We make components for robot grippers and want to add a small threaded vacuum suction cup to our range. Customers use it to pick flat pieces of glass, sheet metal and plastic.

1. Volume is 50,000 a year, on our own lines. We will pay for dedicated tooling where the design needs it.
2. It lifts 0.23 kg straight up from a level face with a safety factor of two. That is 4.5 N of holding force at -0.7 bar. The line can reach -0.9 bar.
3. The work offers a smooth, airtight flat spot 12 mm across. The robot finds its centre within 0.5 mm.
4. It takes up 1 mm of height error on level work, or 5 degrees of lean at the correct height. Only a soft face may touch the work.
5. It screws into a port in the gripper's tool plate: M5-6H, at least 5 mm deep, mouth chamfered to 5.2 mm at most, with a flat seat 8.5 mm across. The plate is 6061-T6 aluminium. Load and vacuum both go through this port.
6. Fitters tighten it with a standard open spanner, to 1.5 N m at most. It must seal without tape or sealant, and nothing may drop off while it is handled.
7. The free end hangs no more than 18 mm below the plate. Pressed fully home, it still keeps the work 13 mm away from the plate, clear of clips and screw heads.
8. It weighs no more than 3 g, because some grippers carry dozens.
9. Nothing comes apart under a straight pull of 13.5 N, three times the holding force.
10. The face that wears can be replaced without scrapping the threaded part.
11. It works indoors at 0 to 60 °C, with a film of light oil on the sheet metal.

## Design

**What sets the size of the lip**

Holding 4.5 N at -0.7 bar (0.07 N/mm²) takes 4.5 / 0.07 = 64 mm², a sealed circle 9.05 mm across. A 9 mm lip falls short even if it seals at its outermost edge: 63.6 mm² × 0.07 = 4.45 N.

The upper limit is the 12 mm spot, less 0.5 mm of placement error on each side, which leaves 11 mm. The skirt also spreads as it flattens. I choose a 10 mm lip with its land starting at 9.5 mm. Pressed flat, the lip grows to about 10.4 mm, because the underside's 3.67 mm arc lies down over a 3.45 mm radial width. It stays on the spot.

The other load cases are:

- **Pull-off:** 13.5 N between rubber and metal.
- **Tightening:** 1.5 N m. Clamp load is torque / (K × 5 mm), so 1,000 N dry (K = 0.3) and 1,500 N oily (K = 0.2). This is far above any working load and sizes the stud.

**Layout: one thread, one bore, one skirt**

| Choice | Taken | Alternative | Why the alternative loses |
|---|---|---|---|
| Compliance | Flat cup with a conical skirt | Bellows | Only 1 mm of travel is asked for; a fold adds length and lets the work sway |
| Cup to metal | Rubber socket over a barb | Rubber bonded to the fitting | A worn lip would scrap the threaded part |
| Seal at the plate | Rubber held in a steel stop ring | Plain rubber washer | In the same 7.5 mm room it has 22 mm², so 1,500 N puts 68 MPa on rubber |
| Fitting material | Aluminium | Brass | 0.50 cm³ × 8.5 g/cm³ = 4.3 g, over the limit for the whole product |
| Spanner grip | 8 mm square | 8 mm hexagon | Its flats are 4.6 mm wide against 7.1 mm, so soft aluminium rounds over sooner |

The square's drawback is that the spanner gets a new grip only every 90 degrees. A 7 mm square would be narrower than the stop ring's 7.4 mm foot.

**A skirt that gives way but doesn't collapse**

The hollow is 1.1 mm deep, which sets the travel. A lean of 5 degrees over 10 mm needs 10 × tan 5° = 0.9 mm, so it fits.

Vacuum draws the lip inward, and every tenth lost there costs force. The skirt is therefore stout at its root, about 1.8 mm deep under the waist, and tapers to a 0.3 mm rim. A finer rim would not fill in the mould. The underside is convex with a 6.5 mm radius, so it meets the work from the edge inward and keeps rubber where the root needs it. The neck narrows from 7.1 mm to a waist, which gives the skirt a place to bend. A 0.3 mm blend there avoids a sharp crease.

The free seal of 9.5 mm would give 70.9 mm² × 0.07 = 5.0 N. I estimate that the loaded lip draws in to about 9.25 mm, which gives 67 mm² and 4.7 N. That has to be tested.

Pressed flat, a plain underside could close the throat against the work. The vacuum would then have only the 2 mm bore to pull on, 3.1 mm² × 0.07 = 0.2 N, until the skirt peels free. So four grooves run outward from the throat, 0.8 mm wide and about 0.3 mm deep. They fade out at about 7.6 mm across, well inside the seal, and leave 0.7 mm of floor under the socket. They soften the skirt, which the 4.7 N leaves out.

**Holding the rubber without glue**

The fitting ends in a spigot 4 mm long. Its shank is 3.6 mm across and its barb 4.6 mm. The socket is moulded 0.5 mm smaller at both, so the shank stretches the 3.1 mm collar by 16%, which grips and seals all round. The barb's shoulder carries the pull. The collar is 0.2 mm longer than the shank, so the barb also holds the neck against the square. A cone of 30 degrees a side leads the barb in.

The spigot's end is 3.7 mm above the free lip. With the skirt pressed flat it is still 2.6 mm off the work, with rubber between.

**Sealing the port, then stopping on steel**

A parallel thread leaks, so the seal goes on the face round it. The sealing ring is 1.3 mm high and bonded into a steel ring 1.1 mm high, 0.1 mm proud on each side. Tightening squeezes the rubber by 0.2 / 1.3 = 15%. That takes a quarter turn of the 0.8 mm pitch. Then boss and plate stop on steel, which keeps the thread tight.

The ring's inner lip has a 4.2 mm bore. It snaps over the 5 mm thread into a 4 mm relief, so the ring can't fall off.

**The stud's narrowest section**

The relief must lie below the thread's 4.13 mm root. With the 2 mm bore it leaves π/4 × (16 - 4) = 9.4 mm². Clamp tension is 106 MPa dry and 159 MPa oily. With torsion I estimate 0.6 and 0.8 of the 240 MPa yield. A 3 mm bore would leave 5.5 mm² and 273 MPa when oily, so the bore stays at 2 mm.

The stud is 4.5 mm long. With the ring clamped it enters the port by 3.4 mm, so it can't bottom in a 5 mm hole.

**Pieces, materials and processes**

| Piece | Material | Process | What the process asks of the shape |
|---|---|---|---|
| Fitting | Aluminium 6061-T6 | Sawn from 8 mm square bar, turned from both ends, tumbled | Bar faces serve as flats; the relief gives the threading tool a run-out |
| Cup | NBR, 60 Shore A | Compression moulded, deflashed frozen | Side bars free the waist; the collar stretches from 3.1 to 4.1 mm (32%) over the pin |
| Support ring | Steel C10C, zinc plated | Cold formed from wire, pierced, tumbled | The die parts on the widest line |
| Sealing ring | NBR, 80 Shore A | Compression moulded into the support ring | The mouth has 3 degrees of draft |

Nitrile suits the oil film and the temperature range. All four pieces are made for this product. The vacuum comes through the stud, so there is no hose.

**Assembly and changing a worn cup**

1. Wash the fitting and clear its bore.
2. Push the bonded ring over the thread on a thin cone sleeve, until its lip drops into the relief.
3. Wet the socket with alcohol. Push the cup on until the barb seats and the neck meets the square.
4. Test each cup on glass at -0.7 bar.
5. At the robot, wipe the stud and the port dry, start the thread by hand and tighten on the flats, never by the rubber.

A worn cup is pulled off and a new one pushed on, with the fitting left in the plate.

**Check against the brief**

| Need | Verdict |
|---|---|
| 1. 50,000 a year | Every process suits this volume; not costed |
| 2. 4.5 N at -0.7 bar | To be tested; estimated 4.7 N without the softening by the grooves, but only about 4.5 N with rubber at 55 Shore A. The skirt's shape at -0.9 bar is to be tested too |
| 3. 12 mm spot | Met: 10.4 mm flattened, plus 1 mm of placement error, is 11.4 mm |
| 4. 1 mm height, 5° lean | Room for both: 1.1 mm of travel, 0.9 mm used by the lean. Sealing at full lean to be tested. Only rubber touches the work |
| 5. M5 port | Met: 3.4 mm enters; the seal's mouth is 5.3 mm against the 5.2 mm chamfer. If the ring sits 0.1 mm off centre, as its lip allows, 0.25 mm of its 0.3 mm sealing face still lies on the flat |
| 6. 1.5 N m | To be tested: the plate sees 1,500 N / 6.5 mm² = 230 MPa when oily, against 240, and a slipperier oil would raise it |
| 6. Seals, nothing loose | Ring is captive; leakage to be tested |
| 7. 18 mm and 13 mm | Met: 14.7 + 1.1 = 15.8 mm free, 14.7 mm pressed |
| 8. 3 g | Met: fitting 1.4 g, cup 0.3 g, ring 0.13 g, about 1.8 g |
| 9. 13.5 N pull | To be tested; estimated above 20 N at the barb |
| 10. Replaceable face | Met: the cup pulls off |
| 11. 0 to 60 °C, oil | Suitable material; ageing to be tested. So are the holding force and the 13.5 N pull at 60 °C, where the rubber is softer, and the lip's seal at 0 °C, where it is stiffer |

**Where it is weak**

- **Holding force:** there is almost no margin with soft rubber, so hardness is checked by batch. The trial of the grooved cup sets the lowest that passes.
- **Oily threads:** at 1.5 N m they bring the plate's face close to yield. Fitters therefore wipe stud and port dry first.
- **Short thread:** only about 2.7 mm of full thread engages. I estimate 2,000 N of strength against 1,500 N.
- **Full travel:** it takes roughly 10 N of press, which thin glass must bear. That is open: the buyer has to name the thinnest glass, and it must be tried at this press before release. The grooves in the underside are there to keep the air's way open, but they soften the skirt. Before release a grooved cup must hold 4.5 N at -0.7 bar, starting from full travel; until one has, the robot should stop short of it.
- **Lost vacuum:** the load drops. Nothing in the cup holds it. Before any gripper runs, the robot's guarding must keep people clear of a load that falls or is flung, and the vacuum line needs a non-return valve, on the supply's side of the venting valve, to delay the drop if the supply fails. The cup's data sheet must ask for both.

design.py (build123d, millimetres) builds the pieces and their assembly, and ends with product, the parts list, where each made piece names the folder of its shop programs. Its other words: bodies: what moves as one, the first standing still; joins: how the copies of a body hold; joints: a tree, each at 0 in the pose drawn; holds_by: the pair that keeps a setting, or hand, or load; order: each copy with the way it comes from, and how far; show: about six seconds of the product at work; stands: false if it is held, hung or bolted down; mounted: what a wall, door or bench holds; flexes: a piece that bends as the hinge; part_of: the larger machine; carries: the load of its use; yearly: how many are made in a year; spec: the ratings, loads, sizes and flows of such a product; turn: leaves its place by turning; tools: tool points with their payload.

FILE: design.py
"""Flat vacuum suction cup, 10 mm, with an M5 stud: aluminium fitting, nitrile cup, captive sealing ring bonded into a steel ring."""

from math import ceil, radians, tan

from build123d import *


# The whole
REACH = 14.7  # sealing shoulder to the free lip
BORE_D = 2  # air passage
STROKE = 1.1  # height compensation: the skirt is pressed flat by this
TILT = 5  # degrees that the skirt takes up, alike in every direction
RATED_N = 4.5
RATED_BAR = -0.7
SAFETY = 2  # the holding force over the payload's weight
BARB_SAFETY = 3  # on the cup's hold on its spigot
CLOCK = 225  # where the fitting comes to rest on its thread

# Fitting: z = 0 is the sealing shoulder
THREAD_D = 5  # ISO 261 M5 x 0.8, right-hand, for an M5 pneumatic port
PITCH = 0.8
FLANK = 30  # ISO 68-1 basic profile
ROOT_W = PITCH / 4
CREST_W = PITCH / 8
STUD_L = 4.5  # about 3 of it engages in the port
TIP_D = 3.9
TIP_ANGLE = 30  # lead chamfer, from the tip's face
RELIEF_D = 4
RELIEF_W = 1  # its floor; a 45 degree flank leads up to the thread
BOSS_D = 7.9
BOSS_H = 0.5
FLATS = 8  # ISO 272, for an 8 mm open spanner
CORNERS_D = 10.7
SQUARE_H = 6.5
CORNER_CHAMFER = 0.2  # under the square
EDGE = 0.1  # break on the other turned edges
ROOT_R = 0.2  # inside corners
SINK_D = 2.3  # both mouths of the bore
SPIGOT_D = 3.6
SPIGOT_L = 4
BARB_D = 4.6
BARB_L = 1.5
BARB_LEAD = 30  # degrees a side
NOSE_D = 3.2  # the spigot's end

BODY_H = BOSS_H + SQUARE_H
TIP_CHAMFER = (THREAD_D - TIP_D) / 2 * tan(radians(TIP_ANGLE))
THREAD_DEPTH = (PITCH - ROOT_W - CREST_W) / 2 / tan(radians(FLANK))
THREAD_END = RELIEF_W + (THREAD_D - RELIEF_D) / 2
RUN_OUT = PITCH  # the thread's groove ends in the relief, this far from the shoulder
NOSE_Z = -BODY_H - SPIGOT_L
BARB_Z = NOSE_Z + BARB_L
LEAD_L = (BARB_D - NOSE_D) / 2 / tan(radians(BARB_LEAD))

# Cup, 60 Shore A: z = 0 is the lip
LIP_D = 10
RIM_H = 0.3  # a finer rim would not fill in the mould
WAIST_D = 6
WAIST_Z = 2
WAIST_R = 0.3  # blend from the neck into the skirt
SHOULDER_Z = 3.2
SHOULDER_R = 1.5
NECK_D = 7.1  # from the shoulder to the barb; as moulded, without the 0.3 that the spigot stretches it by
NECK_TOP_D = 7
NECK_EDGE_R = 0.3
SEAL_D = 9.5  # inside of the lip's land
SEAT_D = 2.6  # top of the hollow, one stroke above the lip
BELLY_R = 6.5  # the skirt's underside is convex: it meets the work edge first, and its stout root holds the loaded lip out
AIRWAY_W = 0.8  # four grooves in the underside keep the throat open when the skirt is pressed flat
AIRWAY_H = 0.3  # above the top of the hollow
AIRWAY_D = 8  # their roof slopes down to here, so they fade out just short of it, inside the seal
FLOOR_T = 1  # between the hollow and the socket; the airways take AIRWAY_H of it
FLOOR_R = 0.5
GROOVE_R = 0.2  # behind the barb, so that the rubber doesn't tear there
GRIP = 0.5  # the socket is this much smaller than the spigot, so that it grips and seals
NIP = 0.2  # the neck is this much longer than the shank, so that the barb holds it against the square
MOUTH = 0.4  # lead-in of the socket

CUP_H = REACH - BODY_H
FLOOR_Z = STROKE + FLOOR_T

# Sealing ring, 80 Shore A, bonded into its support ring: z = 0 lies on the boss.
# Boss and port squeeze it by 15%, then stop on the steel, which takes the clamp load of 1.5 N m on the spanner.
RING_H = 1.3
RING_D = 6.1  # the bond
BEAD = 0.1  # it stands this proud of each face of the steel
RING_MOUTH_D = 5.3
RING_DRAFT = 3  # in the mouth
RING_LIP_D = 4.2  # snaps over the thread into the relief
RING_LIP_T = 0.8
RING_LEAD = 0.3

SUPPORT_D = 7.5
SUPPORT_FOOT_D = 7.4
SUPPORT_TOP_D = 7
SUPPORT_SEAM_Z = 0.4  # its widest line
SUPPORT_SEAM_W = 0.05  # the step there
SUPPORT_RIM_R = 1.8
SUPPORT_EDGE_R = 0.2

SUPPORT_TOP_Z = RING_H - BEAD


def corners(section, *points):
    """The corners of a section that lie at these (radius, height) points."""
    return [section.vertices().sort_by_distance((r, z, 0))[0] for r, z in points]


def thread_turn():
    """One turn of the thread's groove, rising from z = 0."""
    root, mouth = THREAD_D / 2 - THREAD_DEPTH, PITCH - CREST_W / 2
    outside = root + (mouth - ROOT_W) / 2 / tan(radians(FLANK))
    with BuildPart() as groove:
        with BuildLine() as helix:
            Helix(PITCH, PITCH, root)
        with BuildSketch(Plane.XZ):
            Polygon((root, -ROOT_W / 2), (outside, -mouth / 2), (outside, mouth / 2), (root, ROOT_W / 2), align=None)
        sweep(path=helix.line, is_frenet=True)
    return groove.part


def make_fitting():
    groove = thread_turn()
    with BuildPart() as fitting:
        with BuildSketch(Plane.XZ) as section:  # stud, relief, boss and body
            Polygon(
                (0, -BODY_H),
                (CORNERS_D / 2, -BODY_H),
                (CORNERS_D / 2, -BOSS_H),
                (BOSS_D / 2, -BOSS_H),
                (BOSS_D / 2, 0),
                (RELIEF_D / 2, 0),
                (RELIEF_D / 2, RELIEF_W),
                (THREAD_D / 2, THREAD_END),
                (THREAD_D / 2, STUD_L - TIP_CHAMFER),
                (TIP_D / 2, STUD_L),
                (0, STUD_L),
                align=None,
            )
            fillet(corners(section, (RELIEF_D / 2, 0), (BOSS_D / 2, -BOSS_H)), ROOT_R)
            chamfer(corners(section, (BOSS_D / 2, 0), (CORNERS_D / 2, -BOSS_H)), EDGE)
            chamfer(corners(section, (CORNERS_D / 2, -BODY_H)), CORNER_CHAMFER)
        revolve(axis=Axis.Z)
        with BuildSketch(Plane.XY.offset(-BODY_H)):  # spanner flats: the faces of the square bar
            Rectangle(FLATS, FLATS)
        extrude(amount=BODY_H + STUD_L, mode=Mode.INTERSECT)
        with BuildSketch(Plane.XZ) as section:  # barbed spigot that carries the cup
            Polygon(
                (0, NOSE_Z),
                (NOSE_D / 2, NOSE_Z),
                (BARB_D / 2, NOSE_Z + LEAD_L),
                (BARB_D / 2, BARB_Z),
                (SPIGOT_D / 2, BARB_Z),
                (SPIGOT_D / 2, -BODY_H),
                (0, -BODY_H),
                align=None,
            )
            chamfer(corners(section, (BARB_D / 2, BARB_Z)), EDGE)
        revolve(axis=Axis.Z)
        fillet(fitting.edges().filter_by_position(Axis.Z, -BODY_H, -BODY_H).filter_by(GeomType.CIRCLE).sort_by(SortBy.RADIUS)[0], ROOT_R)
        with Locations(Plane.XY.offset(STUD_L), -Plane.XY.offset(NOSE_Z)):  # air passage
            CounterSinkHole(BORE_D / 2, SINK_D / 2, counter_sink_angle=90)
        with Locations(*[(0, 0, RUN_OUT + turn * PITCH) for turn in range(ceil(STUD_L / PITCH))]):  # thread
            add(groove, mode=Mode.SUBTRACT)
    return fitting.part


def make_cup():
    barb = REACH + BARB_Z
    groove, collar = (BARB_D - GRIP) / 2, (SPIGOT_D - GRIP) / 2
    with BuildPart() as cup:
        with BuildSketch(Plane.XZ) as section:  # skirt, waist and neck
            with BuildLine():
                Polyline((NECK_TOP_D / 2, CUP_H), (0, CUP_H), (0, 0), (LIP_D / 2, 0), (LIP_D / 2, RIM_H), (WAIST_D / 2, WAIST_Z))
                RadiusArc((WAIST_D / 2, WAIST_Z), (NECK_D / 2, SHOULDER_Z), -SHOULDER_R)
                Polyline((NECK_D / 2, SHOULDER_Z), (NECK_D / 2, barb), (NECK_TOP_D / 2, CUP_H))
            make_face()
            fillet(corners(section, (NECK_TOP_D / 2, CUP_H)), NECK_EDGE_R)
            fillet(corners(section, (WAIST_D / 2, WAIST_Z)), WAIST_R)
        revolve(axis=Axis.Z)
        with BuildSketch(Plane.XZ):  # hollow under the skirt
            with BuildLine():
                Polyline((SEAT_D / 2, STROKE), (0, STROKE), (0, 0), (SEAL_D / 2, 0))
                RadiusArc((SEAL_D / 2, 0), (SEAT_D / 2, STROKE), BELLY_R)
            make_face()
        revolve(axis=Axis.Z, mode=Mode.SUBTRACT)
        with BuildSketch(Plane.XZ) as section:  # socket with the barb's groove
            Polygon(
                (0, FLOOR_Z),
                (groove, FLOOR_Z),
                (groove, barb - NIP),
                (collar, barb - NIP),
                (collar, CUP_H - MOUTH),
                (collar + MOUTH, CUP_H),
                (0, CUP_H),
                align=None,
            )
            fillet(corners(section, (groove, FLOOR_Z)), FLOOR_R)
            fillet(corners(section, (groove, barb - NIP)), GROOVE_R)
        revolve(axis=Axis.Z, mode=Mode.SUBTRACT)
        for plane in (Plane.XZ, Plane.YZ):  # airways: two crossed cuts make four grooves
            with BuildSketch(plane):
                Polygon(
                    (-AIRWAY_D / 2, 0),
                    (AIRWAY_D / 2, 0),
                    (SEAT_D / 2, STROKE + AIRWAY_H),
                    (-SEAT_D / 2, STROKE + AIRWAY_H),
                    align=None,
                )
            extrude(amount=AIRWAY_W / 2, both=True, mode=Mode.SUBTRACT)
        Hole(BORE_D / 2)  # throat
    return cup.part


def make_support_ring():
    seam, crown = (SUPPORT_D / 2, SUPPORT_SEAM_Z), (SUPPORT_D / 2 - SUPPORT_SEAM_W, SUPPORT_SEAM_Z)
    foot, top = (SUPPORT_FOOT_D / 2, BEAD), (SUPPORT_TOP_D / 2, SUPPORT_TOP_Z)
    with BuildPart() as support:
        with BuildSketch(Plane.XZ) as section:  # two flat stop faces and a rounded rim
            with BuildLine():
                Polyline(top, (0, SUPPORT_TOP_Z), (0, BEAD), foot)
                RadiusArc(foot, seam, -SUPPORT_RIM_R)
                Line(seam, crown)
                RadiusArc(crown, top, -SUPPORT_RIM_R)
            make_face()
            fillet(corners(section, top), SUPPORT_EDGE_R)
        revolve(axis=Axis.Z)
        Hole(RING_D / 2)
    return support.part


def make_sealing_ring():
    with BuildPart() as ring:
        with BuildSketch():  # two flat sealing faces
            Circle(RING_D / 2)
        extrude(amount=RING_H)
        chamfer(ring.edges().filter_by(GeomType.CIRCLE), BEAD)  # so that the steel doesn't pinch the beads
        with BuildSketch(Plane.XY.offset(RING_H)):  # mouth: clears the thread, and takes the bulge when the ring is squeezed
            Circle(RING_MOUTH_D / 2)
        extrude(amount=RING_LIP_T - RING_H, taper=RING_DRAFT, mode=Mode.SUBTRACT)
        with Locations(-Plane.XY):  # bore of the retaining lip, with its lead-in
            CounterSinkHole(RING_LIP_D / 2, RING_LIP_D / 2 + RING_LEAD, counter_sink_angle=90)
    return ring.part


if __name__ == "__main__":
    assembly = Compound(children=[
        Location((0, 0, REACH), (0, 0, CLOCK)) * make_fitting(),  # Fitting-1
        Location((0, 0, REACH)) * make_support_ring(),  # Support ring-1
        Location((0, 0, REACH)) * make_sealing_ring(),  # Sealing ring-1
        Location((0, 0, 0)) * make_cup(),  # Cup-1
    ])

product = {
    "name": "Flat vacuum suction cup, 10 mm, M5",
    "yearly": 50000,
    # It has no drives or electrics: ejector, valve and vacuum switch belong to the robot.
    "part_of": "robot's vacuum gripper",
    "stands": False,
    # The stud is screwed about four turns into the robot's port; that joint is taken as done up
    "mounted": ["Fitting-1"],
    "pieces": {
        "Fitting": {"folder": "fitting", "material": "aluminium 6061-T6", "finish": "aluminium",
                    "threads": [{"male": True, "d": THREAD_D, "pitch": PITCH, "from": [0, 0, STUD_L], "to": [0, 0, THREAD_END]}]},
        "Support ring": {"folder": "support_ring", "material": "cold-heading steel C10C", "finish": "#858488 zinc steel"},
        "Sealing ring": {"folder": "sealing_ring", "material": "rubber NBR", "finish": "light grey rubber"},
        "Cup": {"folder": "cup", "material": "rubber NBR", "finish": "black rubber"},
    },
    # The lip lies still on the work, and the robot brings the fitting down. The cup's neck stays on its spigot and goes with the fitting;
    # only the skirt between them bends. The cup is one piece, so it is listed with its lip and joined to the fitting
    "bodies": {"lip": ["Cup-1"], "fitting": ["Fitting-1", "Support ring-1", "Sealing ring-1"]},
    # The cup is stretched over the barb as well as caught by it; its socket is drawn free, into the spigot
    "joins": [["Sealing ring-1", "Support ring-1", "overmould"], ["Sealing ring-1", "Fitting-1", "snap"], ["Cup-1", "Fitting-1", "snap"]],
    # A flexure: nothing slides. The skirt leans about X just as about Y, and a load near the rating draws it out by 0.7 past its free height
    "joints": [
        {"name": "skirt", "type": "turn-slide", "on": "lip", "moves": "fitting", "at": [0, 0, STROKE], "axis": [0, 0, -1], "about": [0, 1, 0],
         "range": {"slide": [0, STROKE], "turn": [-TILT, TILT]}, "flexes": "Cup-1", "holds_by": "load"},
    ],
    "order": [
        {"group": "seal", "steps": [{"put": ["Support ring-1"]}, {"put": ["Sealing ring-1"], "from": [0, 0, 1], "travel": RING_H + 1}]},
        {"put": ["Fitting-1"]},
        {"put": ["@seal"], "from": [0, 0, 1], "travel": STUD_L + 1},
        {"put": ["Cup-1"], "from": [0, 0, -1], "travel": SPIGOT_L + 1},
    ],
    # The rated holding force is the pull that the cup must bear; the payload is that force over the safety factor.
    "tools": [{"on": "Cup-1", "at": [0, 0, 0], "payload_kg": round(RATED_N / SAFETY / 9.81, 2)}],
    "carries": [{"on": ["Cup-1"], "newtons": RATED_N}],
    "show": [
        {"move": {"skirt.turn": TILT}, "seconds": 0.8},  # the lip settles on the work
        {"move": {"skirt.turn": -TILT}, "seconds": 1.2},
        {"move": {"skirt.turn": 0}, "seconds": 0.8},
        {"move": {"skirt.slide": STROKE}, "seconds": 1},  # the robot presses and the vacuum draws the skirt flat
        {"move": {"skirt.slide": STROKE}, "seconds": 1.4},  # it holds
        {"move": {"skirt.slide": 0}, "seconds": 0.8},  # vented and lifted, it springs back
    ],
    "spec": {
        "size": [CORNERS_D, CORNERS_D, REACH + STUD_L],
        "grams": 3,
        "mates": [["Fitting-1", "M5"]],
        "loads": [{"on": "Cup-1", "newtons": BARB_SAFETY * RATED_N, "way": [0, 0, -1], "at": [0, 0, CUP_H / 2]}],
        "flows": [{"of": "air", "bar": RATED_BAR, "in": [0, 0, STROKE], "out": [0, 0, REACH + STUD_L - PITCH], "bore": BORE_D}],
    },
}
